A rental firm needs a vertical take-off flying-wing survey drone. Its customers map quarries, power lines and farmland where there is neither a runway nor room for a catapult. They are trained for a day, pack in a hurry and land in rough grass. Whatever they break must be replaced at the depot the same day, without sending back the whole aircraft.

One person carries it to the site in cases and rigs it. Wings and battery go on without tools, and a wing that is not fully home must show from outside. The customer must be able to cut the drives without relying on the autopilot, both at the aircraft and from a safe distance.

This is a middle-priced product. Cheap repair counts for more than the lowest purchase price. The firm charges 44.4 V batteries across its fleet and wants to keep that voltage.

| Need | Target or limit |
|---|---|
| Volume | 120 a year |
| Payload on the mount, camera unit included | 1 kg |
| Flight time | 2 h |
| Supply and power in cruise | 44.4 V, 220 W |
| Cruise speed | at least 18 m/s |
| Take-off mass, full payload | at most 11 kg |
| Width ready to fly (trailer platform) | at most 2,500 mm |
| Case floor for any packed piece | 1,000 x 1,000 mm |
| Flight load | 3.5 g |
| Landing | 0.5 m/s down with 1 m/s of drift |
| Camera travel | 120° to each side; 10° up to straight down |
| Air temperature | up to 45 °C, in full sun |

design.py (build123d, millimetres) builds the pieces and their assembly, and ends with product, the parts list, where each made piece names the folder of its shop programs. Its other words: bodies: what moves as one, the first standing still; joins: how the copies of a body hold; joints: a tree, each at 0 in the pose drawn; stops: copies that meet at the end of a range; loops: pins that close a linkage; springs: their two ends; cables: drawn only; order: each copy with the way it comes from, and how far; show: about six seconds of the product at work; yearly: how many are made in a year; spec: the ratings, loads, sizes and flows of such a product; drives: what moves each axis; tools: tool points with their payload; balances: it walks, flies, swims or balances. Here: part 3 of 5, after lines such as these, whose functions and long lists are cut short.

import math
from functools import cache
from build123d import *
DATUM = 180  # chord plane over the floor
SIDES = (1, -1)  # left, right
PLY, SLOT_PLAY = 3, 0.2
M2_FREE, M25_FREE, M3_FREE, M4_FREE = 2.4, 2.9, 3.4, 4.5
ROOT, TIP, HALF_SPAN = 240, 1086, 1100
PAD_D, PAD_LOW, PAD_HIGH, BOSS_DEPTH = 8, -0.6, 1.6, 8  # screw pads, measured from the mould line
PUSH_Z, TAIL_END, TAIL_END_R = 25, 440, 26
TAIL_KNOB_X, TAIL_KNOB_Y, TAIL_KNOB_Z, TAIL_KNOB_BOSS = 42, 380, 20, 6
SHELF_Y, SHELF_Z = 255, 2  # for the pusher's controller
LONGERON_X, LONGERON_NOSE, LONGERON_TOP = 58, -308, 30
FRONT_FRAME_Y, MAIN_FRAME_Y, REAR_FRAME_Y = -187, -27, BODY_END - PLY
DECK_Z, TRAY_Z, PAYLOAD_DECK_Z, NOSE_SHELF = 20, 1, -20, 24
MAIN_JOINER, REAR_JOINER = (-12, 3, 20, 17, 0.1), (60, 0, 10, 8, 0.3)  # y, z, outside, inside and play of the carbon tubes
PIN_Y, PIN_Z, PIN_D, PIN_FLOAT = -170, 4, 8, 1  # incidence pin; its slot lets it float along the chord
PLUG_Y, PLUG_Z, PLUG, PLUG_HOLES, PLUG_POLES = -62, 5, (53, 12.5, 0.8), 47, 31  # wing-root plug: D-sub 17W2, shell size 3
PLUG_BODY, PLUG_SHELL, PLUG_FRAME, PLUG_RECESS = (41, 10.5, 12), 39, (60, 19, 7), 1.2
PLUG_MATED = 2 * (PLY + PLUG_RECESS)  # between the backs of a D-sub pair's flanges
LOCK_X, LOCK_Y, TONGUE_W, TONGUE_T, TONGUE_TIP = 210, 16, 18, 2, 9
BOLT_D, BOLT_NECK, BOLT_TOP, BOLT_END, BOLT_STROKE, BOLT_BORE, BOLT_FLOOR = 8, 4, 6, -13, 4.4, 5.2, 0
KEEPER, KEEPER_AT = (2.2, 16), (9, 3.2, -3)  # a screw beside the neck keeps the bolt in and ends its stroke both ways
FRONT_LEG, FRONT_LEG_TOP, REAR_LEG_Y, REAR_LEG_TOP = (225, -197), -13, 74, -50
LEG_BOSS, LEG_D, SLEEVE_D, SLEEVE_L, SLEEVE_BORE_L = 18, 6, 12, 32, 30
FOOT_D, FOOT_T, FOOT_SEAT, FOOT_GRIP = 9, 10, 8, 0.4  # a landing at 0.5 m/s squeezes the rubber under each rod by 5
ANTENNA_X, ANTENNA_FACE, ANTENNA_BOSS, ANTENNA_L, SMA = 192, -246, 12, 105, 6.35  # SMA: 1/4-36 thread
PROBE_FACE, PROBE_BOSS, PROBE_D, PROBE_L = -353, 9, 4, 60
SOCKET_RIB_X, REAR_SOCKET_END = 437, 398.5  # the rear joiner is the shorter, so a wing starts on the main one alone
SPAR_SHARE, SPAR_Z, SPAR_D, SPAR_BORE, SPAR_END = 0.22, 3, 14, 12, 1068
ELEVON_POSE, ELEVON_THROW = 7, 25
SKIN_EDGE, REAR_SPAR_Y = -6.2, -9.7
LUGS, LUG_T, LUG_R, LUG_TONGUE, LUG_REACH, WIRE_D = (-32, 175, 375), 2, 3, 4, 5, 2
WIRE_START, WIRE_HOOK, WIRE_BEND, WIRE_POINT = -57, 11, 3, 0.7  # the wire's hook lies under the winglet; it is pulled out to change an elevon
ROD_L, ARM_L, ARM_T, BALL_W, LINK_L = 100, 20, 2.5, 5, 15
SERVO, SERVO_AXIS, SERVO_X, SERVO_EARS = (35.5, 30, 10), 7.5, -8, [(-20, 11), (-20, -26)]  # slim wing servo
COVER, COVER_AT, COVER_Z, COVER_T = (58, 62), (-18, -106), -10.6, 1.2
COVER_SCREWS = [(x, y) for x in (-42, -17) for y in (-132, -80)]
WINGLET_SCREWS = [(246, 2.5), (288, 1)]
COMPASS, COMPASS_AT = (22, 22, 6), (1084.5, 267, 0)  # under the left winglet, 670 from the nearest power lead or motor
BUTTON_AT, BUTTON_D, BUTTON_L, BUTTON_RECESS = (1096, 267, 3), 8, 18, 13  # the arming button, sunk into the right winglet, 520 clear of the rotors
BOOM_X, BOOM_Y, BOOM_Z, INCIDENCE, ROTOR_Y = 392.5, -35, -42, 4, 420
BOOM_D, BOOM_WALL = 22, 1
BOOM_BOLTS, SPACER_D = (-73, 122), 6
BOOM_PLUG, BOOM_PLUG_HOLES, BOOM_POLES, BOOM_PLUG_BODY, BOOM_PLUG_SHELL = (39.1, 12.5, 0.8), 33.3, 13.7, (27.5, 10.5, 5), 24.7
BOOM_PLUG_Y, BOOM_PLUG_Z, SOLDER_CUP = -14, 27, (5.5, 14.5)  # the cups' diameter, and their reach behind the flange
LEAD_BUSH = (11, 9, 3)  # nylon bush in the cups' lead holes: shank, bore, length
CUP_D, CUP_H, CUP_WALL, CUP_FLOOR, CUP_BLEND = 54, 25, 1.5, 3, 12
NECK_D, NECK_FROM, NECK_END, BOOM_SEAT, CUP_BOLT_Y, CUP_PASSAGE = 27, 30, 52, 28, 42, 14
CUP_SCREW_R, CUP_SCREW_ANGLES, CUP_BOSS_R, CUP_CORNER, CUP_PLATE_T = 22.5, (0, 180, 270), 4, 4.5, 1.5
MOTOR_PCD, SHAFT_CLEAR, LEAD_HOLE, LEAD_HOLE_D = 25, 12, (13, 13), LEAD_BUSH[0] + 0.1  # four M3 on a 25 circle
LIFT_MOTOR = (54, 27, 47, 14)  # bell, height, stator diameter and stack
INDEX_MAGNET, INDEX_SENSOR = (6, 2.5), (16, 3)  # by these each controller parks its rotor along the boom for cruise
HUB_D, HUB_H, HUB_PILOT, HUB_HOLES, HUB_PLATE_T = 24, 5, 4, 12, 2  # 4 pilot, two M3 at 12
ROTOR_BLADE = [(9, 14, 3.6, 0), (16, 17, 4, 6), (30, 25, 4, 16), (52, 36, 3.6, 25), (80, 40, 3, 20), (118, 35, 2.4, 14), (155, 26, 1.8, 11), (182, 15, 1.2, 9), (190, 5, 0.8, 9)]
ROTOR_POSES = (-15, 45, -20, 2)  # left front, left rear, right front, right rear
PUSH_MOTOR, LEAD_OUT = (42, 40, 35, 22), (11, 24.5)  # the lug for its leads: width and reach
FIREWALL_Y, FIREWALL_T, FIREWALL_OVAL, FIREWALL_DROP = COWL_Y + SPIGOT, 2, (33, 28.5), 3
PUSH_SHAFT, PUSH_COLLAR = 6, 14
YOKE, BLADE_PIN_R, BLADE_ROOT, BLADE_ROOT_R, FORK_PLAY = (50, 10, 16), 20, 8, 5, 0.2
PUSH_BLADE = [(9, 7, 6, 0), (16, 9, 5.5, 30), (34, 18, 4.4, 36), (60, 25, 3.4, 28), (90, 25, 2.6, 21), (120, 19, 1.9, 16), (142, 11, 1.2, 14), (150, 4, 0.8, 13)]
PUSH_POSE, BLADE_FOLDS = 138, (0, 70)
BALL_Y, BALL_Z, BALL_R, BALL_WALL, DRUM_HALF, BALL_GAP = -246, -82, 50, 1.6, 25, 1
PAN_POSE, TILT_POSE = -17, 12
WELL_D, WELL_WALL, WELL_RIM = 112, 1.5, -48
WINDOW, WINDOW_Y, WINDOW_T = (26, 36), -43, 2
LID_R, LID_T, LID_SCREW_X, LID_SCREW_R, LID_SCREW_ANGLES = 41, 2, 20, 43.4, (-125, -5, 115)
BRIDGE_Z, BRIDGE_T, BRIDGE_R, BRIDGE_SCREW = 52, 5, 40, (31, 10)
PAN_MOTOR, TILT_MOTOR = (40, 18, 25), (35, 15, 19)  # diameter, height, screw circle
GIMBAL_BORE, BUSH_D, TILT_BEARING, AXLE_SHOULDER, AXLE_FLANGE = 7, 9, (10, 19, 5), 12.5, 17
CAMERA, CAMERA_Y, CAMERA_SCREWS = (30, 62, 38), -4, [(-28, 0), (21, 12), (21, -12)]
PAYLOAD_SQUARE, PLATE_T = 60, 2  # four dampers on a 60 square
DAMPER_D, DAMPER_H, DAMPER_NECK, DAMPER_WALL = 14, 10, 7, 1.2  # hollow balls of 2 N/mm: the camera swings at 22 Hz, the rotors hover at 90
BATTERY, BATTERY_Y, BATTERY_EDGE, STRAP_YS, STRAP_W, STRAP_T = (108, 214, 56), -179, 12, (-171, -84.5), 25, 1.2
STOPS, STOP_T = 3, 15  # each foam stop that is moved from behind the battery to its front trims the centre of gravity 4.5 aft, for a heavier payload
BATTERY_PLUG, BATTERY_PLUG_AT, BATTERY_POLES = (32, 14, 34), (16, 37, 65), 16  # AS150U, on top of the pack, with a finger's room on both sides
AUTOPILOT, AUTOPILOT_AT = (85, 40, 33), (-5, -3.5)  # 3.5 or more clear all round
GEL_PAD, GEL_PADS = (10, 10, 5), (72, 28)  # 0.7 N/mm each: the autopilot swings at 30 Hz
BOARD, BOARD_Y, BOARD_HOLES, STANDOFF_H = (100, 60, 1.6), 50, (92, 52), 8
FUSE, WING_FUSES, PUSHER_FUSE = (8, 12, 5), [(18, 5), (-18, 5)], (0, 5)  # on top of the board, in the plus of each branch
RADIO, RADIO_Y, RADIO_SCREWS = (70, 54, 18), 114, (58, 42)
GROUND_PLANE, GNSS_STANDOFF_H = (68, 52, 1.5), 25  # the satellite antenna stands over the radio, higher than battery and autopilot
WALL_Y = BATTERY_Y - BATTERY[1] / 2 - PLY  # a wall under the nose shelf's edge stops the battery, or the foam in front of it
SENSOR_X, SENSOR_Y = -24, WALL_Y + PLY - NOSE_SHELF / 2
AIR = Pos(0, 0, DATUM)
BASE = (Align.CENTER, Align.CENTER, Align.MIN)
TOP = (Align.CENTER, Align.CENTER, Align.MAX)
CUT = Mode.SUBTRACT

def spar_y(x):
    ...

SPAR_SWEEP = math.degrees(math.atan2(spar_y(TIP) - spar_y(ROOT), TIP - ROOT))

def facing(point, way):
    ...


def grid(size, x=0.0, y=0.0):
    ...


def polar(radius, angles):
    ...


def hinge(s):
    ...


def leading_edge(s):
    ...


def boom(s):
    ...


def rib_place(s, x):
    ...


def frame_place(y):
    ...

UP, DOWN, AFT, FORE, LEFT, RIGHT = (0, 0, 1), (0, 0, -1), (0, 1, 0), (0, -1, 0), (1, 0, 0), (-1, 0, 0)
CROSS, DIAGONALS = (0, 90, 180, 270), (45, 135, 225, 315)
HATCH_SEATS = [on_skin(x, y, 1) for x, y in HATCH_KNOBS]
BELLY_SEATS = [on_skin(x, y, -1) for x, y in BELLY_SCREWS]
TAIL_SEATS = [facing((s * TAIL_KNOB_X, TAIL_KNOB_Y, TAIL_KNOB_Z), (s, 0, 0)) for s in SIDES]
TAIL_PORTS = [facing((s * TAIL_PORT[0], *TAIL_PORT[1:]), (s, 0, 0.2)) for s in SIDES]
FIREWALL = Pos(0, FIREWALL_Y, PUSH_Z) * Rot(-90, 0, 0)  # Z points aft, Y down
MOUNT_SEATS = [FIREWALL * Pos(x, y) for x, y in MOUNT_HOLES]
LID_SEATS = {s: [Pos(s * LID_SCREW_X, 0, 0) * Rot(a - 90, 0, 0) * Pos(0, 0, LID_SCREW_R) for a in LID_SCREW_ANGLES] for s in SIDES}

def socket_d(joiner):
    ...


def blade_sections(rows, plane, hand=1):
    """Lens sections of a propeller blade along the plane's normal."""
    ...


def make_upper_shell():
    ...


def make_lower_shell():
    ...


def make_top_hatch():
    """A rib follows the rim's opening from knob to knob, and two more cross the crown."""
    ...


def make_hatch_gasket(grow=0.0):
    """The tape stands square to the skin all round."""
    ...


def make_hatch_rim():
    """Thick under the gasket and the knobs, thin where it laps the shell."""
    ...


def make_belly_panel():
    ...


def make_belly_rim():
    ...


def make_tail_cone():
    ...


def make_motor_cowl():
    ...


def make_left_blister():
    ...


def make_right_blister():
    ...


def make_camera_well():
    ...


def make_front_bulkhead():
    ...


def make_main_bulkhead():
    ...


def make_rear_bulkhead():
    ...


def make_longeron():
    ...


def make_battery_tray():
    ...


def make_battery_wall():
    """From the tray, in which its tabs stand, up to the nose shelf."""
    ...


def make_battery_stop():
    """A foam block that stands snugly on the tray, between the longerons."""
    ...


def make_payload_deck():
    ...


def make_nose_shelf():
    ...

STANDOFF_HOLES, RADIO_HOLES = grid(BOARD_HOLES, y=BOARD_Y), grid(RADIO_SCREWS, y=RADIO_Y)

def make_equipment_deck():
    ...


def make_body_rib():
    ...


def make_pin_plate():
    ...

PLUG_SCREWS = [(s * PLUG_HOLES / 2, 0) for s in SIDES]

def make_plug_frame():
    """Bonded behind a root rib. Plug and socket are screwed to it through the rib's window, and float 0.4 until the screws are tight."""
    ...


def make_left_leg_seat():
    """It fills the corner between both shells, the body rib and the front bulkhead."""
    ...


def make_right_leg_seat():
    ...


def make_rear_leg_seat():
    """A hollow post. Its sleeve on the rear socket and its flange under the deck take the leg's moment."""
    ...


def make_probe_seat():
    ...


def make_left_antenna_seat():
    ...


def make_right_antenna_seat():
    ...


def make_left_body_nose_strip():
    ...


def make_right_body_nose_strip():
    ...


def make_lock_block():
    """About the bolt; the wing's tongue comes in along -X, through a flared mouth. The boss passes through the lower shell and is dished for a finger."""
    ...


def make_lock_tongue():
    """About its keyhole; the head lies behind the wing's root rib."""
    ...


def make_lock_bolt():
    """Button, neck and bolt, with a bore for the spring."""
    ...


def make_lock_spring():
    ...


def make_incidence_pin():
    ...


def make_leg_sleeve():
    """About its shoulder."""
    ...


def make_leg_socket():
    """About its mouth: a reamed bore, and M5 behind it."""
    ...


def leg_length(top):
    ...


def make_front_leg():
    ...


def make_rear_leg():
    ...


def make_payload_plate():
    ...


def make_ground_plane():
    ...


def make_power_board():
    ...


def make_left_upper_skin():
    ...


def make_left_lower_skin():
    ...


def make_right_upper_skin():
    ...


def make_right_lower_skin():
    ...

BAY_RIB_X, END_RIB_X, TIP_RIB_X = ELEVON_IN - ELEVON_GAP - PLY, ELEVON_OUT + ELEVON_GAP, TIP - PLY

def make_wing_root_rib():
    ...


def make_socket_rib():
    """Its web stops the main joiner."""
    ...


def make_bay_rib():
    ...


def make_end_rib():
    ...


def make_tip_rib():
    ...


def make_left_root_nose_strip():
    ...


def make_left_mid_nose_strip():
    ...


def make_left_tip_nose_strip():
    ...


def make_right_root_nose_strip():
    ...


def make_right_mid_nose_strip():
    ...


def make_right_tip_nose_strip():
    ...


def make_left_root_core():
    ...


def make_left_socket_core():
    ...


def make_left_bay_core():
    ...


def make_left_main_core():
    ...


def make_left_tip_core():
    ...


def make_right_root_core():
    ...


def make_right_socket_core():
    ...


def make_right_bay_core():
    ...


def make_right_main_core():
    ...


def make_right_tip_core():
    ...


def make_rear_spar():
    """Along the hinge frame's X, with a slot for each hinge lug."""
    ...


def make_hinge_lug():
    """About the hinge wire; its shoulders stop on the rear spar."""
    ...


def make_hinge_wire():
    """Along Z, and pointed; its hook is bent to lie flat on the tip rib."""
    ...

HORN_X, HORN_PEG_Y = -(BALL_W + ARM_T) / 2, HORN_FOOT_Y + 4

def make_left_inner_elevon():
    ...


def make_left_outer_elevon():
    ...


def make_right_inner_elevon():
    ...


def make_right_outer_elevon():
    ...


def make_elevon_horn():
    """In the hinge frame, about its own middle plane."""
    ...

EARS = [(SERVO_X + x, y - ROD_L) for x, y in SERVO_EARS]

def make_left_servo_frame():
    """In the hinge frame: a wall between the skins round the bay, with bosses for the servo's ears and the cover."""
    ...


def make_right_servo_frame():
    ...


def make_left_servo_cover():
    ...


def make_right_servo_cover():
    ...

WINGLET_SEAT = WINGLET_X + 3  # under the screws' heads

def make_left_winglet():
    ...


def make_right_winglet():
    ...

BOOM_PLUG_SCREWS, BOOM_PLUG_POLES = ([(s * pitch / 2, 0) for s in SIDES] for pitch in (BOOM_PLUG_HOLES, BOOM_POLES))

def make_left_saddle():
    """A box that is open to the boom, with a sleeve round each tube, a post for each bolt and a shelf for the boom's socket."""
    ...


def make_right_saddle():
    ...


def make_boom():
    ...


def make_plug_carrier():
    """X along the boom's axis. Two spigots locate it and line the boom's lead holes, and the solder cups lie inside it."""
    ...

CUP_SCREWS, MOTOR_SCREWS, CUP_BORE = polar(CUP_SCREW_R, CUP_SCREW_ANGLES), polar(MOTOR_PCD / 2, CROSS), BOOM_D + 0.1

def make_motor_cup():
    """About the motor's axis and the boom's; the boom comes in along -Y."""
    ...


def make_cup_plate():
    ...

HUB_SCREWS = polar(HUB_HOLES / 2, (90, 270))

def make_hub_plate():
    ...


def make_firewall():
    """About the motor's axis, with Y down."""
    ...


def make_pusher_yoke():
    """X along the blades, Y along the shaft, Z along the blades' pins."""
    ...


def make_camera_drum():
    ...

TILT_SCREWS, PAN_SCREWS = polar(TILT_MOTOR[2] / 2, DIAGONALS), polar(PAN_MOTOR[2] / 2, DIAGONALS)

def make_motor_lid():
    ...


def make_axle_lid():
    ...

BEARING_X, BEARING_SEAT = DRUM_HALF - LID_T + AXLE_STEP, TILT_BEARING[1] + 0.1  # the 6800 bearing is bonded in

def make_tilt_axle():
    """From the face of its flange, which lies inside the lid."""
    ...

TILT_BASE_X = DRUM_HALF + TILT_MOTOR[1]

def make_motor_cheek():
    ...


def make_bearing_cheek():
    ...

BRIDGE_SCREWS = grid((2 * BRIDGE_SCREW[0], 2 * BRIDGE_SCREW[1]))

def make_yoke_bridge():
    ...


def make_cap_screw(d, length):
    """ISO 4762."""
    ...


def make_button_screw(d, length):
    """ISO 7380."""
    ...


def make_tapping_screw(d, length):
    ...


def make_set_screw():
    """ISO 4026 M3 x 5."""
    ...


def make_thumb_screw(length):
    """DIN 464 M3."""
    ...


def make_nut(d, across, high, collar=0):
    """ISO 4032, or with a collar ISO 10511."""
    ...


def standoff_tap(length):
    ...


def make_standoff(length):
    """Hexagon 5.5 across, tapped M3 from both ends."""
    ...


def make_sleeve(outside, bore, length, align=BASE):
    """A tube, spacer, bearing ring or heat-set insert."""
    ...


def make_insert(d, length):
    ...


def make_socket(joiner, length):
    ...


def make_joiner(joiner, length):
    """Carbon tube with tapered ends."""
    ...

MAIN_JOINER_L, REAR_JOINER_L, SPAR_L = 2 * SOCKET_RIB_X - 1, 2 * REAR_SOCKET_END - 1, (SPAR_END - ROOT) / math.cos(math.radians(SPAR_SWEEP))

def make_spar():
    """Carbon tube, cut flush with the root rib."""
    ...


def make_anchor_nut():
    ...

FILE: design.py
def make_damper():
    """A hollow ball, its two necks buttoned into the payload deck and the payload plate."""
    neck, lip, lip_t, middle = DAMPER_NECK / 2, DAMPER_NECK / 2 + 1.5, 1.5, DAMPER_H / 2
    low, high, bore = -PLY, DAMPER_H + PLATE_T, neck - DAMPER_WALL
    with BuildPart() as damper:
        with BuildSketch(Plane.XZ):
            with BuildLine():
                Polyline((bore, DAMPER_WALL), (bore, low - lip_t), (lip, low - lip_t), (lip, low), (neck, low), (neck, 0), (lip, 0))
                ThreePointArc((lip, 0), (DAMPER_D / 2, middle), (lip, DAMPER_H))
                Polyline((lip, DAMPER_H), (neck, DAMPER_H), (neck, high), (lip, high), (lip, high + lip_t), (bore, high + lip_t), (bore, DAMPER_H - DAMPER_WALL))
                ThreePointArc((bore, DAMPER_H - DAMPER_WALL), (DAMPER_D / 2 - DAMPER_WALL, middle), (bore, DAMPER_WALL))
            make_face()
        revolve()
    return damper.part


def make_bush(shank, bore, length, flange):
    """From the underside of its flange."""
    with BuildPart() as bush:
        Cylinder(flange / 2, 1, align=BASE)
        Cylinder(shank / 2, length, align=TOP)
        Hole(bore / 2)
    return bush.part


def make_foot():
    with BuildPart() as foot:
        Cylinder(FOOT_D / 2, FOOT_T + FOOT_SEAT, align=BASE)
        fillet(foot.edges().group_by(Axis.Z)[0], 1.5)
        with Locations((0, 0, FOOT_T + FOOT_SEAT)):
            Hole((LEG_D - FOOT_GRIP) / 2, FOOT_SEAT)
    return foot.part


MOTOR_BASE_T, MOTOR_TUBE, MOTOR_SHAFT = 4, 18, 8


def make_motor_base(motor):
    """Four arms with M3 holes, and the tube for two ball bearings."""
    bell, high = motor[:2]
    with BuildPart() as base:
        with BuildSketch():
            Circle(bell / 2 - 1)
            with PolarLocations(0.42 * bell, 4, 45):
                Circle(0.16 * bell, mode=CUT)
            with Locations(*MOTOR_SCREWS):
                Circle(3 / 2, mode=CUT)
        extrude(amount=MOTOR_BASE_T)
        Cylinder(MOTOR_TUBE / 2, high - 5.5, align=BASE)
        Hole(MOTOR_SHAFT / 2 + 0.05)
    return base.part


def make_pusher_base():
    with BuildPart() as base:
        add(make_motor_base(PUSH_MOTOR))
        with Locations((0, LEAD_OUT[1], 0)):
            Box(LEAD_OUT[0], 6, MOTOR_BASE_T, align=(Align.CENTER, Align.MAX, Align.MIN))
    return base.part


def make_motor_windings(motor):
    bell, high, stator, stack = motor
    with BuildPart() as windings:
        with Locations((0, 0, high / 2)):
            Cylinder(stator / 2, stack)
            Cylinder(stator / 2 - 1, high - 11)
            with PolarLocations(0.42 * stator, 12):
                Box(0.3 * stator, 0.04 * stator, high, mode=CUT)
        Hole(MOTOR_TUBE / 2)
    return windings.part


def motor_bell(motor):
    bell, high, stator, _ = motor
    with BuildPart() as rotor:
        with Locations((0, 0, MOTOR_BASE_T + 0.5)):
            Cylinder(bell / 2, high - MOTOR_BASE_T - 1.5, align=BASE)
            chamfer(rotor.edges().group_by(Axis.Z)[-1], 1.5)
            Cylinder(stator / 2 + 0.25, high - MOTOR_BASE_T - 3.5, align=BASE, mode=CUT)
        with PolarLocations(0.31 * bell, 6):
            Hole(0.095 * bell)  # air windows between the spokes
        with Locations((0, 0, high)):
            Cylinder(9, 5, align=TOP)
            Cylinder(MOTOR_SHAFT / 2, high, align=TOP)
    return rotor.part


def make_lift_bell():
    with BuildPart() as bell:
        add(motor_bell(LIFT_MOTOR))
        with Locations((0, 0, LIFT_MOTOR[1])):
            Cylinder(HUB_PILOT / 2, 4, align=BASE)
            with Locations(*HUB_SCREWS):
                Hole(3 / 2, 4.5)
    return bell.part


PUSH_STUD = PUSH_COLLAR + YOKE[1] + 9


def make_pusher_bell():
    """Its shaft stands out of the bell, with a collar, a flat and an M6 end."""
    with BuildPart() as bell:
        add(motor_bell(PUSH_MOTOR))
        with Locations((0, 0, PUSH_MOTOR[1])):
            Cylinder(MOTOR_SHAFT / 2 + 1, PUSH_COLLAR, align=BASE)
            Cylinder(PUSH_SHAFT / 2, PUSH_STUD, align=BASE)
            with Locations((0, -PUSH_SHAFT / 2, PUSH_COLLAR + YOKE[1] / 2)):
                Box(PUSH_SHAFT, 1, 6, mode=CUT)
    return bell.part


def make_lift_rotor(hand):
    with BuildPart() as blade:
        loft(blade_sections(ROTOR_BLADE, Plane.YZ.shift_origin((0, 0, HUB_H / 2)), hand))
    with BuildPart() as rotor:
        Cylinder(HUB_D / 2, HUB_H, align=BASE)
        with PolarLocations(0, 2):
            add(blade.part)
        Hole((HUB_PILOT + 0.05) / 2, 10)
        with Locations(*HUB_SCREWS):
            Hole(3.2 / 2)
    return rotor.part


def make_pusher_blade():
    """About its pin, pitched to push when it turns clockwise seen from behind; the square heel stops it when it is thrown open."""
    with BuildPart() as blade:
        with BuildSketch():
            with Locations((-BLADE_ROOT_R, 0)):
                Rectangle(BLADE_ROOT_R + 11, 2 * BLADE_ROOT_R, align=(Align.MIN, Align.CENTER))
            fillet(vertices().group_by(Axis.X)[0].sort_by(Axis.Y)[-1], BLADE_ROOT_R)
            Circle(3.1 / 2, mode=CUT)
        extrude(amount=BLADE_ROOT / 2, both=True)
        loft(blade_sections(PUSH_BLADE, Plane((0, 0, 0), x_dir=UP, z_dir=LEFT)))
    return blade.part


def make_box(size, holes=(), d=3, depth=5):
    """A cased unit on z = 0, with holes from below."""
    with BuildPart() as case:
        Box(*size, align=BASE)
        fillet(case.edges().filter_by(Axis.Z), min(size[:2]) / 10)
        for x, y in holes:
            with Locations(facing((x, y, 0), DOWN)):
                Hole(d / 2, depth)
    return case.part


LIFT_ESC, PUSH_ESC, GIMBAL_DRIVER, SENSOR, GNSS = (30, 30, 9), (32, 56, 13), (40, 22, 9), (22, 16, 9), (34, 14)
STOP_RECEIVER, STOP_RECEIVER_X = (16, 30, 8), 27.5  # on the tail's shelf, beside the pusher's controller


def make_speed_controller(size):
    with BuildPart() as unit:
        add(make_box(size))
        with Locations((0, 0, size[2])):
            with GridLocations(4, 0, 6, 1):
                Box(2, size[1], 4, mode=CUT)  # cooling fins
    return unit.part


def make_gnss_receiver():
    with BuildPart() as unit:
        Cylinder(GNSS[0] / 2, GNSS[1], align=BASE)
        fillet(unit.edges().group_by(Axis.Z)[-1], 5)
    return unit.part


PLUG_DEPTH, PLUG_GRIP = 10, 0.04


def battery_plug_body(less=0.0):
    """From its nose, along +Y; two bevels key it."""
    with BuildPart() as body:
        Box(BATTERY_PLUG[0] - less, BATTERY_PLUG[2], BATTERY_PLUG[1] - less, align=(Align.CENTER, Align.MIN, Align.CENTER))
        chamfer(body.edges().filter_by(Axis.Y).group_by(Axis.Z)[-1], 3)
    return body.part


def make_battery():
    x, y, z = BATTERY_PLUG_AT
    with BuildPart() as pack:
        Box(*BATTERY, align=BASE)
        fillet(pack.edges().group_by(Axis.Z)[-1] + pack.edges().filter_by(Axis.Z), BATTERY_EDGE)
        with Locations((x, y, z)):
            Box(BATTERY_PLUG[0] + 4, PLUG_DEPTH + 6, 2 * (z - BATTERY[2]), align=(Align.CENTER, Align.MAX, Align.CENTER))
            with Locations((0, -PLUG_DEPTH, 0)):
                add(battery_plug_body(PLUG_GRIP), mode=CUT)
        with Locations((-BATTERY[0] / 5 - 3, y - PLUG_DEPTH, BATTERY[2])):
            with GridLocations(8, 0, 5, 1):
                Hole(2, 0.6)  # charge lamps and their button
    return pack.part


def make_battery_plug():
    return battery_plug_body()


def make_battery_strap():
    with BuildPart() as strap:
        for grow, mode in ((STRAP_T, Mode.ADD), (0, CUT)):
            with BuildSketch(Plane.XZ) as loop:
                with Locations((0, (BATTERY[2] + PLY) / 2)):
                    Rectangle(BATTERY[0] + 2 * grow, BATTERY[2] + PLY + 2 * grow)
                fillet(loop.vertices().group_by(Axis.Y)[-1], BATTERY_EDGE + grow)
            extrude(amount=STRAP_W / 2, both=True, mode=mode)
    return strap.part


def d_sub(flange, body, shell_l, screws, male):
    """About the back of its flange; it mates along +Z."""
    def shell(grow):
        with BuildSketch(Plane.XY.offset(flange[2])) as outline:
            Trapezoid(shell_l + grow, 7.9 + grow, 80, rotation=180 * male)
            fillet(outline.vertices(), 2.5 + grow / 2)
        return outline.sketch

    with BuildPart() as half:
        Box(*flange, align=BASE)
        fillet(half.edges().filter_by(Axis.Z), 1)
        Box(*body, align=TOP)
        with Locations(*screws):
            Hole(3.05 / 2)
        extrude(shell(1.2 * male), 6)
        if male:
            extrude(shell(0.4), 6, mode=CUT)
    return half.part


def make_root_connector(male):
    """D-sub shell size 3."""
    return d_sub(PLUG, PLUG_BODY, PLUG_SHELL, PLUG_SCREWS, male)


def make_boom_connector(male):
    """D-sub shell size 2, with the solder cups of its heavy poles."""
    with BuildPart() as half:
        add(d_sub(BOOM_PLUG, BOOM_PLUG_BODY, BOOM_PLUG_SHELL, BOOM_PLUG_SCREWS, male))
        with Locations(*BOOM_PLUG_POLES):
            Cylinder(SOLDER_CUP[0] / 2, SOLDER_CUP[1], align=TOP)
    return half.part


def make_disc(size):
    """A magnet or a potted sensor, under z = 0."""
    with BuildPart() as disc:
        Cylinder(size[0] / 2, size[1], align=TOP)
    return disc.part


SMA_FLANGE, SMA_STUD, SMA_BARREL = 2, 7, 20


def make_antenna_socket():
    with BuildPart() as socket:
        with BuildSketch():
            RegularPolygon(4, 6, major_radius=False)
        extrude(amount=SMA_FLANGE)
        with Locations((0, 0, -SMA_BARREL)):
            Cylinder(SMA / 2, SMA_BARREL + SMA_FLANGE + SMA_STUD, align=BASE)
    return socket.part


def make_link_antenna():
    """Screwed on along -Z, its whip swivelled toward +Y."""
    with BuildPart() as antenna:
        Cylinder(5, 18, align=BASE)
        fillet(antenna.edges().group_by(Axis.Z)[-1], 3)
        with BuildSketch(Plane.XY.offset(12)):
            Polygon((0, 0), (4.5, 0), (5, 36), (3, ANTENNA_L - 2), (2, ANTENNA_L), (0, ANTENNA_L), align=None)
        revolve(axis=Axis((0, 0, 12), AFT))
        Cylinder(SMA / 2, SMA_STUD + 0.5, align=BASE, mode=CUT)
    return antenna.part


def make_control_antenna():
    with BuildPart() as antenna:
        with BuildSketch(Plane.XZ):
            Polygon((0, SMA_STUD + 0.5), (SMA / 2, SMA_STUD + 0.5), (SMA / 2, 0), (5, 0), (5, 12), (3.5, 16), (2.5, 58), (0, 58), align=None)
        revolve()
    return antenna.part


def make_arming_button():
    with BuildPart() as button:
        Cylinder(BUTTON_D / 2, BUTTON_L, align=TOP)
        Cylinder(5.5, 2, align=BASE)
        Cylinder(3.5, 4, align=BASE)
    return button.part


def make_airspeed_probe():
    with BuildPart() as probe:
        with Locations((0, 0, -30)):
            Cylinder(PROBE_D / 2, PROBE_L + 30, align=BASE)
        chamfer(probe.edges().group_by(Axis.Z)[-1], 0.8)
        Cylinder(PROBE_D / 2 + 1.5, 8, align=BASE)
        Hole(0.8)
    return probe.part


def make_servo_case():
    """About the output, which points along +X."""
    with BuildPart() as case:
        with Locations((0, SERVO_AXIS, 0)):
            Box(*SERVO, align=(Align.MAX, Align.MAX, Align.CENTER))
        fillet(case.edges().filter_by(Axis.X), 1)
        with BuildSketch():
            with Locations((SERVO_EARS[0][0], SERVO_AXIS - SERVO[1] / 2)):
                SlotCenterToCenter(SERVO_EARS[0][1] - SERVO_EARS[1][1], 5.6, rotation=90)
            with Locations(*SERVO_EARS):
                Circle(M2_FREE / 2, mode=CUT)
        extrude(amount=1, both=True)
        with Locations(facing((0, 0, 0), LEFT)):
            Hole(2.55, 4)
    return case.part


def make_servo_arm():
    face = -SERVO_X - BALL_W / 2
    with BuildPart() as arm:
        with Locations(facing((-4, 0, 0), LEFT)):
            Cylinder(2.5, 4 + face, align=BASE)  # splined output shaft
        with BuildSketch(Plane.YZ.offset(face)):
            Circle(4.5)
            Polygon((-4, 0), (-3, -ARM_L), (3, -ARM_L), (4, 0), align=None)
            with Locations((0, -ARM_L)):
                Circle(3)
                Circle(2.1 / 2, mode=CUT)
        extrude(amount=-ARM_T)
    return arm.part


LINK_TAP = 9


def make_link_housing():
    """About the ball, its shank along +Y."""
    with BuildPart() as housing:
        Cylinder(3.75, 3, rotation=(0, 90, 0))
        with Locations(facing((0, LINK_L, 0), AFT)):
            Cylinder(2.2, LINK_L - 3.4, align=TOP)
            Hole(2.5 / 2, LINK_TAP)
        Sphere(2.55, rotation=(0, 90, 0), mode=CUT)
    return housing.part


def make_link_ball():
    with BuildPart() as ball:
        Sphere(2.5, rotation=(0, 90, 0))
        Cylinder(1.7, BALL_W, rotation=(0, 90, 0))
        Cylinder(2.05 / 2, 10, rotation=(0, 90, 0), mode=CUT)
    return ball.part


ROD_CUT = ROD_L - LINK_L


def make_pushrod():
    with BuildPart() as rod:
        Cylinder(2.5 / 2, ROD_CUT, align=TOP)
    return rod.part


GIMBAL_TAP = 4.6


def make_gimbal_stator(motor):
    d, high, circle = motor
    with BuildPart() as stator:
        Cylinder(d / 2, 5, align=BASE)
        Cylinder(d / 2 - 3, high - 5.5, align=BASE)
        Hole(GIMBAL_BORE / 2 + 1.55)
        with Locations(*[facing((x, y, 0), DOWN) for x, y in polar(circle / 2, DIAGONALS)]):
            Hole(2.5 / 2, GIMBAL_TAP)
    return stator.part


def make_gimbal_rotor(motor):
    d, high, circle = motor
    with BuildPart() as rotor:
        with Locations((0, 0, high)):
            Cylinder(d / 2, high - 5.4, align=TOP)
        Cylinder(d / 2 - 2.7, high - 5, align=BASE, mode=CUT)
        with Locations((0, 0, 1)):
            Cylinder(GIMBAL_BORE / 2 + 1.5, high - 1, align=BASE)  # hollow shaft
        Hole(GIMBAL_BORE / 2)
        with Locations(*[(x, y, high) for x, y in polar(circle / 2, DIAGONALS)]):
            Hole(2.5 / 2, GIMBAL_TAP)
    return rotor.part


def make_camera():
    """About the ball's centre: a zoom block with an inertial sensor."""
    lens = 14
    with BuildPart() as camera:
        with Locations((0, CAMERA_Y, 0)):
            Box(*CAMERA)
        chamfer(camera.edges().filter_by(Axis.Y), 2)
        with Locations(facing((0, CAMERA_Y - CAMERA[1] / 2, 0), FORE)):
            Cylinder(lens - 2, 3.5, align=BASE)
            with Locations((0, 0, 3.5)):
                Hole(lens - 4, 1.5)
        with Locations(*[facing((CAMERA[0] / 2, y, z), LEFT) for y, z in CAMERA_SCREWS]):
            Hole(2.5 / 2, 5)
    return camera.part


def make_window():
    with BuildPart() as window:
        with BuildSketch(Plane.XZ.offset(-WINDOW_Y)):
            RectangleRounded(*WINDOW, 3)
        extrude(amount=WINDOW_T)
    return window.part


# ================================================================ Where the copies lie, about the datum

def holes_at(place, spots, z=0.0, way=UP):
    return [place * facing((x, y, z), way) for x, y in spots]


HERE = Location()
BOOMS = [boom(s) for s in SIDES]
CUPS = [b * Pos(0, t * ROTOR_Y, 0) * Rot(0, 0, 90 + 90 * t) for b in BOOMS for t in (-1, 1)]  # left front, left rear, right front, right rear
MOTORS = [cup * Pos(0, 0, CUP_H / 2) for cup in CUPS]

BELLS = [motor * Rot(0, 0, pose) for motor, pose in zip(MOTORS, ROTOR_POSES)]
HUBS = [bell * Pos(0, 0, LIFT_MOTOR[1]) for bell in BELLS]

PUSH_BASE = FIREWALL * Pos(0, 0, FIREWALL_T)
PUSHER = Pos(0, FIREWALL_Y + FIREWALL_T + PUSH_MOTOR[1] + PUSH_COLLAR + YOKE[1] / 2, PUSH_Z) * Rot(0, PUSH_POSE, 0)
BLADE_PINS = [PUSHER * Rot(0, turn, 0) * Pos(BLADE_PIN_R, 0, 0) for turn in (0, 180)]

HINGES = [hinge(s) for s in SIDES]
ELEVONS = [h * Rot(ELEVON_POSE, 0, 0) for h in HINGES]
ARMS = [h * Pos(0, -ROD_L, 0) * Rot(ELEVON_POSE, 0, 0) for h in HINGES]
BALLS = [lever * Pos(0, 0, -ARM_L) for pair in zip(ARMS, ELEVONS) for lever in pair]  # at the left arm, left horn, right arm, right horn
BALL_SIDES = [s for s in SIDES for _ in range(2)]
LINKS = [ball * Rot(-ELEVON_POSE, 0, 180 * (k % 2)) for k, ball in enumerate(BALLS)]

PAN_BASE = Pos(0, BALL_Y, BALL_Z + BRIDGE_Z + BRIDGE_T + PAN_MOTOR[1])
PAN = Pos(0, BALL_Y, BALL_Z) * Rot(0, 0, PAN_POSE)
TILT = PAN * Rot(-TILT_POSE, 0, 0)
BRIDGE = PAN * Pos(0, 0, BRIDGE_Z)
PAYLOAD_DECK = Pos(0, BALL_Y, PAYLOAD_DECK_Z)
PAYLOAD_HOLES = grid((PAYLOAD_SQUARE, PAYLOAD_SQUARE))

DECK_TOP = DECK_Z + PLY
GROUND_Z = DECK_TOP + GNSS_STANDOFF_H
BOARD_Z = DECK_TOP + STANDOFF_H
PACK, BATTERY_END = Pos(0, BATTERY_Y, TRAY_Z + PLY), BATTERY_Y + BATTERY[1] / 2
PACK_PLUG = PACK * Pos(BATTERY_PLUG_AT) * Pos(0, -PLUG_DEPTH, 0)
SHELF_TOP = LONGERON_TOP + PLY
LEG_TOPS = [(s * FRONT_LEG[0], FRONT_LEG[1], FRONT_LEG_TOP) for s in SIDES] + [(0, REAR_LEG_Y, REAR_LEG_TOP)]
LOCKS = [Pos(s * LOCK_X, LOCK_Y, 0) * Rot(0, 0, 90 - 90 * s) for s in SIDES]
PLUG_SEATS = [Plane((s * (ROOT + t * PLY), PLUG_Y, PLUG_Z), x_dir=AFT, z_dir=(-s * t, 0, 0)).location for t in (-1, 1) for s in SIDES]  # in the body, then in the wings
ROOT_PLUGS = [seat * Pos(0, 0, -PLUG_RECESS) for seat in PLUG_SEATS]
CARRIERS = [b * Pos(0, BOOM_PLUG_Y, 0) * Rot(0, 0, 90) for b in BOOMS]
BOOM_PLUGS = [carrier * Pos(0, 0, BOOM_PLUG_Z) for carrier in CARRIERS]
BOOM_SOCKETS = [plug * Pos(0, 0, PLUG_MATED) * Rot(180, 0, 0) for plug in BOOM_PLUGS]
LEAD_BUSHES = [cup * facing((*LEAD_HOLE, CUP_H / 2 - CUP_FLOOR), DOWN) for cup in CUPS]
ANTENNAS = [Pos(s * ANTENNA_X, ANTENNA_FACE, 0) * Rot(90, 0, 90 - 90 * s) for s in SIDES]  # the left one up, the right one down

# Fasteners: each comes in along its own z
HATCH_INSERTS = [seat * Pos(0, 0, PAD_LOW) for seat in HATCH_SEATS]
HATCH_THUMB_SCREWS = [seat * Pos(0, 0, PAD_HIGH) for seat in HATCH_SEATS]
BELLY_INSERTS = [seat * Pos(0, 0, PAD_LOW) for seat in BELLY_SEATS]
BELLY_PANEL_SCREWS = [seat * Pos(0, 0, PAD_HIGH) for seat in BELLY_SEATS]
TAIL_INSERTS = [seat * Pos(0, 0, -TAIL_KNOB_BOSS) for seat in TAIL_SEATS] + MOUNT_SEATS
MOUNT_SCREWS = [seat * Pos(0, 0, FIREWALL_T) for seat in MOUNT_SEATS]
KEEPER_SCREWS = [lock * facing(KEEPER_AT, LEFT) for lock in LOCKS]
PLUG_FIXINGS = ([p for half in ROOT_PLUGS for p in holes_at(half, PLUG_SCREWS, PLUG[2])]
                + [p for half in BOOM_SOCKETS + BOOM_PLUGS for p in holes_at(half, BOOM_PLUG_SCREWS, BOOM_PLUG[2])])
DECK_SCREWS = holes_at(HERE, STANDOFF_HOLES, DECK_Z, DOWN)
RADIO_FIXINGS = holes_at(HERE, RADIO_HOLES, DECK_Z - RADIO[2], DOWN)
GROUND_SCREWS = holes_at(HERE, RADIO_HOLES, GROUND_Z + GROUND_PLANE[2])
BOARD_SCREWS = holes_at(HERE, STANDOFF_HOLES, BOARD_Z + BOARD[2])
FIREWALL_SCREWS = holes_at(FIREWALL, MOTOR_SCREWS, 0, DOWN)
BLADE_SCREWS = [pin * Pos(0, 0, YOKE[2] / 2) for pin in BLADE_PINS]
BLADE_NUTS = [pin * facing((0, 0, -YOKE[2] / 2), DOWN) for pin in BLADE_PINS]
LIFT_SCREWS = [p for cup in CUPS for p in holes_at(cup, MOTOR_SCREWS, CUP_H / 2 - CUP_FLOOR, DOWN)]
CUP_PLATE_SCREWS = [p for cup in CUPS for p in holes_at(cup, CUP_SCREWS, -CUP_H / 2 - CUP_PLATE_T, DOWN)]
CUP_BOLTS = [cup * facing((0, CUP_BOLT_Y, -CUP_H / 2), DOWN) for cup in CUPS]
CUP_NUTS = [cup * Pos(0, CUP_BOLT_Y, CUP_H / 2) for cup in CUPS]
ROTOR_SCREWS = [p for hub in HUBS for p in holes_at(hub, HUB_SCREWS, HUB_H + HUB_PLATE_T)]
SADDLE_INSERTS = [b * facing((0, y, BOOM_D / 2), DOWN) for b in BOOMS for y in BOOM_BOLTS]
SADDLE_BOLTS = [b * facing((0, y, -BOOM_D / 2), DOWN) for b in BOOMS for y in BOOM_BOLTS]
SERVO_SCREWS = [p for s, h in zip(SIDES, HINGES) for p in holes_at(h, [(s * x, y) for x, y in EARS], -1, DOWN)]
SERVO_COVER_SCREWS = [p for s, h in zip(SIDES, HINGES) for p in holes_at(h, [(s * x, y) for x, y in COVER_SCREWS], COVER_Z, DOWN)]
LINK_SCREWS = [ball * facing((s * BALL_W / 2, 0, 0), (s, 0, 0)) for s, ball in zip(BALL_SIDES, BALLS)]
LINK_NUTS = [ball * facing((-s * (BALL_W / 2 + ARM_T), 0, 0), (-s, 0, 0)) for s, ball in zip(BALL_SIDES, BALLS)]
ANCHOR_NUTS = [facing((s * TIP_RIB_X, y, z), (-s, 0, 0)) for s in SIDES for y, z in WINGLET_SCREWS]
WINGLET_BOLTS = [facing((s * WINGLET_SEAT, y, z), (s, 0, 0)) for s in SIDES for y, z in WINGLET_SCREWS]
GIMBAL_SCREWS = ([TILT * facing((DRUM_HALF - LID_T, y, z), RIGHT) for y, z in TILT_SCREWS] + [PAN * facing((TILT_BASE_X + 3, y, z), LEFT) for y, z in TILT_SCREWS]
                 + holes_at(BRIDGE, PAN_SCREWS, 2, DOWN) + holes_at(PAN_BASE, PAN_SCREWS, PLATE_T))
CAMERA_FIXINGS = [TILT * facing((DRUM_HALF, y, z), LEFT) for y, z in CAMERA_SCREWS]
DRUM_SCREWS = [TILT * seat for s in SIDES for seat in LID_SEATS[s]]
NECK_SCREWS = holes_at(BRIDGE, BRIDGE_SCREWS, BRIDGE_T - 2)


def lay(part, *places):
    return [AIR * place * part for place in places]


def both_ribs(x):
    return [rib_place(s, x) for s in SIDES]


if __name__ == "__main__":
    m3x6 = make_button_screw(3, 6)
    assembly = Compound(children=[
        # Centre body
        AIR * make_upper_shell(),  # Upper shell-1
        AIR * make_lower_shell(),  # Lower shell-1
        AIR * leading_edge(1) * make_left_body_nose_strip(),  # Left body nose strip-1
        AIR * leading_edge(-1) * make_right_body_nose_strip(),  # Right body nose strip-1
        AIR * make_left_blister(),  # Left blister-1
        AIR * make_right_blister(),  # Right blister-1
        AIR * make_top_hatch(),  # Top hatch-1
        AIR * make_hatch_rim(),  # Hatch rim-1
        AIR * make_hatch_gasket(),  # Hatch gasket-1
        *lay(make_insert(3, 4), *HATCH_INSERTS),  # Hatch insert
        *lay(make_thumb_screw(6), *HATCH_THUMB_SCREWS),  # Hatch knob
        AIR * make_belly_panel(),  # Belly panel-1
        AIR * make_belly_rim(),  # Belly rim-1
        *lay(make_insert(3, 4), *BELLY_INSERTS),  # Belly insert
        *lay(m3x6, *BELLY_PANEL_SCREWS),  # Belly screw
        AIR * make_tail_cone(),  # Tail cone-1
        AIR * make_motor_cowl(),  # Motor cowl-1
        *lay(make_insert(3, 4), *TAIL_INSERTS),  # Tail insert
        *lay(make_thumb_screw(10), *TAIL_SEATS),  # Cowl knob
        AIR * Pos(0, BALL_Y, WELL_RIM) * make_camera_well(),  # Camera well-1
        AIR * frame_place(FRONT_FRAME_Y) * make_front_bulkhead(),  # Front bulkhead-1
        AIR * frame_place(MAIN_FRAME_Y) * make_main_bulkhead(),  # Main bulkhead-1
        AIR * frame_place(REAR_FRAME_Y) * make_rear_bulkhead(),  # Rear bulkhead-1
        *lay(make_longeron(), *both_ribs(LONGERON_X)),  # Longeron
        *lay(make_body_rib(), *both_ribs(ROOT - PLY)),  # Body rib
        AIR * Pos(0, 0, TRAY_Z) * make_battery_tray(),  # Battery tray-1
        AIR * frame_place(WALL_Y) * make_battery_wall(),  # Battery wall-1
        *lay(make_battery_stop(), *[Pos(0, BATTERY_END + STOP_T * (k + 1), TRAY_Z + PLY) * Rot(90, 0, 0) for k in range(STOPS)]),  # Battery stop
        AIR * PAYLOAD_DECK * make_payload_deck(),  # Payload deck-1
        AIR * Pos(0, SENSOR_Y, LONGERON_TOP) * make_nose_shelf(),  # Nose shelf-1
        AIR * Pos(0, 0, DECK_Z) * make_equipment_deck(),  # Equipment deck-1
        AIR * facing((-ROOT, *MAIN_JOINER[:2]), LEFT) * make_socket(MAIN_JOINER, 2 * ROOT),  # Main body socket-1
        AIR * facing((-ROOT, *REAR_JOINER[:2]), LEFT) * make_socket(REAR_JOINER, 2 * ROOT),  # Rear body socket-1
        AIR * facing((-MAIN_JOINER_L / 2, *MAIN_JOINER[:2]), LEFT) * make_joiner(MAIN_JOINER, MAIN_JOINER_L),  # Main joiner-1
        AIR * facing((-REAR_JOINER_L / 2, *REAR_JOINER[:2]), LEFT) * make_joiner(REAR_JOINER, REAR_JOINER_L),  # Rear joiner-1
        *lay(make_lock_block(), *LOCKS),  # Lock block
        *lay(make_lock_bolt(), *LOCKS),  # Lock bolt
        *lay(make_lock_spring(), *[lock * Pos(0, 0, BOLT_FLOOR) for lock in LOCKS]),  # Lock spring
        *lay(make_tapping_screw(*KEEPER), *KEEPER_SCREWS),  # Keeper screw
        *lay(make_pin_plate(), *[Plane((s * (ROOT - PLY), PIN_Y, PIN_Z), x_dir=AFT, z_dir=(-s, 0, 0)).location for s in SIDES]),  # Pin plate
        *lay(make_plug_frame(), *PLUG_SEATS),  # Plug frame
        *lay(make_root_connector(False), *ROOT_PLUGS[:2]),  # Root socket
        *lay(make_tapping_screw(2.2, 6.5), *PLUG_FIXINGS),  # Plug screw
        # Legs, antennas and probe
        AIR * make_left_leg_seat(),  # Left leg seat-1
        AIR * make_right_leg_seat(),  # Right leg seat-1
        AIR * make_rear_leg_seat(),  # Rear leg seat-1
        *lay(make_leg_socket(), *map(Pos, LEG_TOPS)),  # Leg socket
        *lay(make_leg_sleeve(), *map(Pos, LEG_TOPS)),  # Leg sleeve
        *lay(make_front_leg(), *[Pos(x, y, FOOT_T - DATUM) for x, y, _ in LEG_TOPS[:2]]),  # Front leg
        AIR * Pos(0, REAR_LEG_Y, FOOT_T - DATUM) * make_rear_leg(),  # Rear leg-1
        *lay(make_foot(), *[Pos(x, y, -DATUM) for x, y, _ in LEG_TOPS]),  # Foot
        AIR * make_probe_seat(),  # Probe seat-1
        AIR * facing((0, PROBE_FACE, 0), FORE) * make_airspeed_probe(),  # Airspeed probe-1
        AIR * make_left_antenna_seat(),  # Left antenna seat-1
        AIR * make_right_antenna_seat(),  # Right antenna seat-1
        *lay(make_antenna_socket(), *ANTENNAS, *TAIL_PORTS),  # Antenna socket
        *lay(make_link_antenna(), *[place * Pos(0, 0, SMA_FLANGE) for place in ANTENNAS]),  # Link antenna
        *lay(make_control_antenna(), *[port * Pos(0, 0, SMA_FLANGE) for port in TAIL_PORTS]),  # Control antenna
        AIR * facing((-BUTTON_AT[0], *BUTTON_AT[1:]), RIGHT) * make_arming_button(),  # Arming button-1
        # Equipment
        AIR * PACK * make_battery(),  # Battery-1
        *lay(make_battery_strap(), *[Pos(0, y, TRAY_Z) for y in STRAP_YS]),  # Battery strap
        AIR * PACK_PLUG * make_battery_plug(),  # Battery plug-1
        *lay(make_damper(), *holes_at(PAYLOAD_DECK, PAYLOAD_HOLES, PLY)),  # Damper
        *lay(make_standoff(STANDOFF_H), *holes_at(HERE, STANDOFF_HOLES, DECK_TOP)),  # Standoff
        *lay(m3x6, *DECK_SCREWS),  # Deck screw
        AIR * Pos(0, BOARD_Y, BOARD_Z) * make_power_board(),  # Power board-1
        *lay(make_box(FUSE), *[Pos(x, BOARD_Y + y, BOARD_Z + BOARD[2]) for x, y in WING_FUSES]),  # Wing fuse
        AIR * Pos(PUSHER_FUSE[0], BOARD_Y + PUSHER_FUSE[1], BOARD_Z + BOARD[2]) * make_box(FUSE),  # Pusher fuse-1
        *lay(make_button_screw(3, 5), *BOARD_SCREWS),  # Board screw
        *lay(make_box(GEL_PAD), *holes_at(HERE, grid(GEL_PADS, *AUTOPILOT_AT), DECK_TOP)),  # Gel pad
        AIR * Pos(*AUTOPILOT_AT, DECK_TOP + GEL_PAD[2]) * make_box(AUTOPILOT),  # Autopilot-1
        AIR * Pos(0, RADIO_Y, DECK_Z - RADIO[2]) * make_box(RADIO, grid(RADIO_SCREWS), M3_FREE, RADIO[2]),  # Data link-1
        *lay(make_button_screw(3, 25), *RADIO_FIXINGS),  # Radio screw
        *lay(make_standoff(GNSS_STANDOFF_H), *holes_at(HERE, RADIO_HOLES, DECK_TOP)),  # Tall standoff
        AIR * Pos(0, RADIO_Y, GROUND_Z) * make_ground_plane(),  # Ground plane-1
        *lay(m3x6, *GROUND_SCREWS),  # Ground plane screw
        AIR * Pos(0, RADIO_Y, GROUND_Z + GROUND_PLANE[2]) * make_gnss_receiver(),  # GNSS receiver-1
        AIR * Pos(COMPASS_AT) * make_box(COMPASS),  # Compass-1
        AIR * Pos(SENSOR_X, SENSOR_Y, SHELF_TOP) * make_box(SENSOR),  # Airspeed sensor-1
        AIR * Pos(0, FRONT_FRAME_Y - GIMBAL_DRIVER[1] / 2 - 1, PAYLOAD_DECK_Z + PLY) * make_box(GIMBAL_DRIVER),  # Gimbal driver-1
        # Pusher
        AIR * Pos(0, SHELF_Y, SHELF_Z) * make_speed_controller(PUSH_ESC),  # Pusher controller-1
        AIR * Pos(STOP_RECEIVER_X, SHELF_Y, SHELF_Z) * make_box(STOP_RECEIVER),  # Stop receiver-1
        AIR * FIREWALL * make_firewall(),  # Firewall-1
        *lay(m3x6, *FIREWALL_SCREWS),  # Firewall screw
        *lay(m3x6, *MOUNT_SCREWS),  # Mount screw
        AIR * PUSH_BASE * make_pusher_base(),  # Pusher motor base-1
        AIR * PUSH_BASE * make_motor_windings(PUSH_MOTOR),  # Pusher motor windings-1
        AIR * PUSH_BASE * Rot(0, 0, PUSH_POSE) * make_pusher_bell(),  # Pusher motor bell-1
        AIR * PUSHER * make_pusher_yoke(),  # Pusher yoke-1
        AIR * PUSHER * Pos(0, 0, PUSH_SHAFT / 2 + 4.5) * make_set_screw(),  # Yoke set screw-1
        AIR * PUSHER * facing((0, YOKE[1] / 2, 0), AFT) * make_nut(6, 10, 5.2, 1.8),  # Pusher nut-1
        *lay(make_pusher_blade(), *[pin * Rot(0, 0, fold) for pin, fold in zip(BLADE_PINS, BLADE_FOLDS)]),  # Pusher blade
        *lay(make_cap_screw(3, 22), *BLADE_SCREWS),  # Blade pin
        *lay(make_nut(3, 5.5, 2.4, 1.6), *BLADE_NUTS),  # Blade nut
        # Wings
        AIR * make_left_upper_skin(),  # Left upper skin-1
        AIR * make_left_lower_skin(),  # Left lower skin-1
        AIR * make_right_upper_skin(),  # Right upper skin-1
        AIR * make_right_lower_skin(),  # Right lower skin-1
        AIR * leading_edge(1) * make_left_root_nose_strip(),  # Left root nose strip-1
        AIR * leading_edge(1) * make_left_mid_nose_strip(),  # Left mid nose strip-1
        AIR * leading_edge(1) * make_left_tip_nose_strip(),  # Left tip nose strip-1
        AIR * make_left_root_core(),  # Left root core-1
        AIR * make_left_socket_core(),  # Left socket core-1
        AIR * make_left_bay_core(),  # Left bay core-1
        AIR * make_left_main_core(),  # Left main core-1
        AIR * make_left_tip_core(),  # Left tip core-1
        AIR * leading_edge(-1) * make_right_root_nose_strip(),  # Right root nose strip-1
        AIR * leading_edge(-1) * make_right_mid_nose_strip(),  # Right mid nose strip-1
        AIR * leading_edge(-1) * make_right_tip_nose_strip(),  # Right tip nose strip-1
        AIR * make_right_root_core(),  # Right root core-1
        AIR * make_right_socket_core(),  # Right socket core-1
        AIR * make_right_bay_core(),  # Right bay core-1
        AIR * make_right_main_core(),  # Right main core-1
        AIR * make_right_tip_core(),  # Right tip core-1
        *lay(make_spar(), *[Pos(s * ROOT, spar_y(ROOT), SPAR_Z) * Rot(0, 90 - 90 * s, 0) * Rot(0, 0, SPAR_SWEEP) for s in SIDES]),  # Spar
        *lay(make_wing_root_rib(), *both_ribs(ROOT)),  # Wing root rib
        *lay(make_socket_rib(), *both_ribs(SOCKET_RIB_X)),  # Socket rib
        *lay(make_bay_rib(), *both_ribs(BAY_RIB_X)),  # Bay rib
        *lay(make_end_rib(), *both_ribs(END_RIB_X)),  # End rib
        *lay(make_tip_rib(), *both_ribs(TIP_RIB_X)),  # Tip rib
        *lay(make_rear_spar(), *[h * Pos(0, REAR_SPAR_Y + PLY * (s > 0), 0) * Rot(0, 0, 90 - 90 * s) * Rot(90, 0, 0) for s, h in zip(SIDES, HINGES)]),  # Rear spar
        *lay(make_socket(MAIN_JOINER, SOCKET_RIB_X - ROOT), *[facing((s * ROOT, *MAIN_JOINER[:2]), (s, 0, 0)) for s in SIDES]),  # Main wing socket
        *lay(make_socket(REAR_JOINER, REAR_SOCKET_END - ROOT), *[facing((s * ROOT, *REAR_JOINER[:2]), (s, 0, 0)) for s in SIDES]),  # Rear wing socket
        *lay(make_incidence_pin(), *[facing((s * (ROOT + PLY), PIN_Y, PIN_Z), (-s, 0, 0)) for s in SIDES]),  # Incidence pin
        *lay(make_lock_tongue(), *LOCKS),  # Lock tongue
        *lay(make_root_connector(True), *ROOT_PLUGS[2:]),  # Root plug
        AIR * make_left_winglet(),  # Left winglet-1
        AIR * make_right_winglet(),  # Right winglet-1
        *lay(make_anchor_nut(), *ANCHOR_NUTS),  # Anchor nut
        *lay(make_button_screw(3, 20), *WINGLET_BOLTS),  # Winglet screw
        # Elevons and their drives
        AIR * ELEVONS[0] * make_left_inner_elevon(),  # Left inner elevon-1
        AIR * ELEVONS[0] * make_left_outer_elevon(),  # Left outer elevon-1
        AIR * ELEVONS[1] * make_right_inner_elevon(),  # Right inner elevon-1
        AIR * ELEVONS[1] * make_right_outer_elevon(),  # Right outer elevon-1
        *lay(make_hinge_lug(), *[h * Plane.YZ.offset(s * place - LUG_T / 2).location for s, h in zip(SIDES, HINGES) for place in LUGS]),  # Hinge lug
        *lay(make_hinge_wire(), *[h * Plane((s * WIRE_START, 0, 0), x_dir=AFT, z_dir=(s, 0, 0)).location for s, h in zip(SIDES, HINGES)]),  # Hinge wire
        *lay(make_elevon_horn(), *[e * Pos(s * HORN_X, 0, 0) for s, e in zip(SIDES, ELEVONS)]),  # Elevon horn
        AIR * HINGES[0] * make_left_servo_frame(),  # Left servo frame-1
        AIR * HINGES[1] * make_right_servo_frame(),  # Right servo frame-1
        AIR * HINGES[0] * make_left_servo_cover(),  # Left servo cover-1
        AIR * HINGES[1] * make_right_servo_cover(),  # Right servo cover-1
        *lay(make_servo_case(), *[h * Pos(s * SERVO_X, -ROD_L, 0) * Rot(0, 90 - 90 * s, 0) for s, h in zip(SIDES, HINGES)]),  # Servo case
        *lay(make_servo_arm(), *[arm * Pos(s * SERVO_X, 0, 0) * Rot(0, 0, 90 - 90 * s) for s, arm in zip(SIDES, ARMS)]),  # Servo arm
        *lay(make_tapping_screw(2.2, 6.5), *SERVO_SCREWS),  # Servo screw
        *lay(make_tapping_screw(2.2, 9.5), *SERVO_COVER_SCREWS),  # Cover screw
        *lay(make_link_housing(), *LINKS),  # Link housing
        *lay(make_link_ball(), *BALLS),  # Link ball
        *lay(make_pushrod(), *[link * facing((0, (ROD_L - ROD_CUT) / 2, 0), FORE) for link in LINKS[::2]]),  # Pushrod
        *lay(make_cap_screw(2, 10), *LINK_SCREWS),  # Link screw
        *lay(make_nut(2, 4, 1.6), *LINK_NUTS),  # Link nut
        # Booms and lift drives
        AIR * make_left_saddle(),  # Left saddle-1
        AIR * make_right_saddle(),  # Right saddle-1
        *lay(make_insert(4, 6), *SADDLE_INSERTS),  # Saddle insert
        *lay(make_boom_connector(False), *BOOM_SOCKETS),  # Boom socket
        *lay(make_boom(), *BOOMS),  # Boom
        *lay(make_plug_carrier(), *CARRIERS),  # Plug carrier
        *lay(make_boom_connector(True), *BOOM_PLUGS),  # Boom plug
        *lay(make_bush(*LEAD_BUSH, LEAD_BUSH[0] + 1.4), *LEAD_BUSHES),  # Lead bush
        *lay(make_sleeve(SPACER_D, 4.2, BOOM_D), *SADDLE_INSERTS),  # Boom spacer
        *lay(make_button_screw(4, 30), *SADDLE_BOLTS),  # Boom bolt
        *lay(make_motor_cup(), *CUPS[::2]),  # Front motor cup
        *lay(make_motor_cup(), *CUPS[1::2]),  # Rear motor cup
        *lay(make_cap_screw(3, 30), *CUP_BOLTS),  # Cup bolt
        *lay(make_nut(3, 5.5, 2.4, 1.6), *CUP_NUTS),  # Cup nut
        *lay(make_cup_plate(), *[cup * Pos(0, 0, -CUP_H / 2 - CUP_PLATE_T) for cup in CUPS]),  # Cup plate
        *lay(m3x6, *CUP_PLATE_SCREWS),  # Cup screw
        *lay(make_speed_controller(LIFT_ESC), *[cup * Pos(0, 0, -CUP_H / 2) for cup in CUPS]),  # Lift controller
        *lay(make_motor_base(LIFT_MOTOR), *MOTORS),  # Lift motor base
        *lay(make_motor_windings(LIFT_MOTOR), *MOTORS),  # Lift motor windings
        *lay(make_lift_bell(), *BELLS),  # Lift motor bell
        *lay(make_disc(INDEX_MAGNET), *BELLS),  # Index magnet
        *lay(make_disc(INDEX_SENSOR), *[motor * Pos(0, 0, -CUP_FLOOR) for motor in MOTORS]),  # Index sensor
        *lay(m3x6, *LIFT_SCREWS),  # Motor screw
        *lay(make_lift_rotor(1), HUBS[1], HUBS[2]),  # Anticlockwise rotor
        *lay(make_lift_rotor(-1), HUBS[0], HUBS[3]),  # Clockwise rotor
        *lay(make_hub_plate(), *[hub * Pos(0, 0, HUB_H) for hub in HUBS]),  # Hub plate
        *lay(make_button_screw(3, 10), *ROTOR_SCREWS),  # Rotor screw
        # Camera ball
        AIR * PAN_BASE * make_payload_plate(),  # Payload plate-1
        AIR * PAN_BASE * Pos(0, 0, PLATE_T) * make_bush(BUSH_D, GIMBAL_BORE, PLATE_T, BUSH_D + 3),  # Cable bush-1
        AIR * PAN_BASE * Rot(180, 0, 0) * make_gimbal_stator(PAN_MOTOR),  # Pan stator-1
        AIR * PAN_BASE * Rot(0, 0, PAN_POSE) * Rot(180, 0, 0) * make_gimbal_rotor(PAN_MOTOR),  # Pan rotor-1
        AIR * BRIDGE * make_yoke_bridge(),  # Yoke bridge-1
        *lay(make_tapping_screw(2.9, 9.5), *NECK_SCREWS),  # Neck screw
        AIR * PAN * make_motor_cheek(),  # Motor cheek-1
        AIR * PAN * make_bearing_cheek(),  # Bearing cheek-1
        AIR * PAN * Pos(TILT_BASE_X, 0, 0) * Rot(0, -90, 0) * make_gimbal_stator(TILT_MOTOR),  # Tilt stator-1
        AIR * TILT * Pos(TILT_BASE_X, 0, 0) * Rot(0, -90, 0) * make_gimbal_rotor(TILT_MOTOR),  # Tilt rotor-1
        *lay(make_button_screw(2.5, 6), *GIMBAL_SCREWS),  # Gimbal screw
        AIR * PAN * facing((-BEARING_X, 0, 0), RIGHT) * make_sleeve(TILT_BEARING[1], 13, TILT_BEARING[2]),  # Tilt bearing outer ring-1
        AIR * TILT * facing((-BEARING_X, 0, 0), RIGHT) * make_sleeve(12.9, TILT_BEARING[0], TILT_BEARING[2]),  # Tilt bearing inner ring-1
        AIR * TILT * facing((LID_T - DRUM_HALF, 0, 0), RIGHT) * make_tilt_axle(),  # Tilt axle-1
        AIR * TILT * make_camera_drum(),  # Camera drum-1
        AIR * TILT * make_motor_lid(),  # Motor lid-1
        AIR * TILT * make_axle_lid(),  # Axle lid-1
        *lay(make_tapping_screw(2.2, 9.5), *DRUM_SCREWS),  # Drum screw
        AIR * TILT * make_camera(),  # Camera-1
        *lay(make_button_screw(2.5, 14), *CAMERA_FIXINGS),  # Camera screw
        AIR * TILT * make_window(),  # Window-1
    ])


# ================================================================ The product

def spot(place, x=0.0, y=0.0, z=0.0):
    return list((AIR * place * Pos(x, y, z)).position)


def way(place, direction=UP, length=1.0):
    return list(((place * Pos(direction)).position - place.position) * length)


def copies(name, numbers):
    return [f"{name}-{k}" for k in numbers]


def made(name, material, finish, **more):
    return {name: {"folder": name.lower().replace(" ", "_"), "material": material, "finish": finish, **more}}

def all_made(names, material, finish):
    return {key: value for name in names for key, value in made(name, material, finish).items()}


def bought(what, material, finish, grams, threads=(), **more):
    return {"bought": what, "material": material, "finish": finish, "grams": grams, **({"threads": list(threads)} if threads else {}), **more}


PITCHES = {2.5: 0.45, 3: 0.5, 5: 0.8, 6: 1, SMA: 0.706}


def thread(d, start, end, male=False):
    return {"male": male, "d": d, "pitch": PITCHES[d], "from": list(start), "to": list(end)}


def tapped(d, spots, z0, z1):
    return [thread(d, (x, y, z0), (x, y, z1)) for x, y in spots]


def standoff_threads(length):
    return tapped(3, [(0, 0)], 0, standoff_tap(length)) + tapped(3, [(0, 0)], length, length - standoff_tap(length))


def carbon_tube(outside, bore, length):
    return bought(f"carbon fibre tube {outside:g} x {bore:g}, {length:.0f} long", "carbon fibre", "black", round(1.55e-3 * math.pi / 4 * (outside**2 - bore**2) * length))


def carbon_leg(top):
    return bought(f"pultruded carbon fibre rod {LEG_D}, {leg_length(top)} long", "carbon fibre", "#75787c plastic", round(1.55e-3 * math.pi / 4 * LEG_D**2 * leg_length(top), 1))


def socket_tube(joiner, length):
    return carbon_tube(socket_d(joiner), joiner[2] + joiner[4], length)


GREY, NYLON, BLACK, ALLOY, HARD_ALLOY = "#dcdedf paint", "#c9cbcc plastic", "black plastic", "aluminium 6061-T6", "aluminium 7075-T6"
LIFT_UNIT, PUSH_UNIT = "brushless outrunner motor 4714, 240 KV, 44.4 V 900 W, shaft 4", "brushless outrunner motor 3522, 220 KV, 44.4 V 800 W, shaft 6"
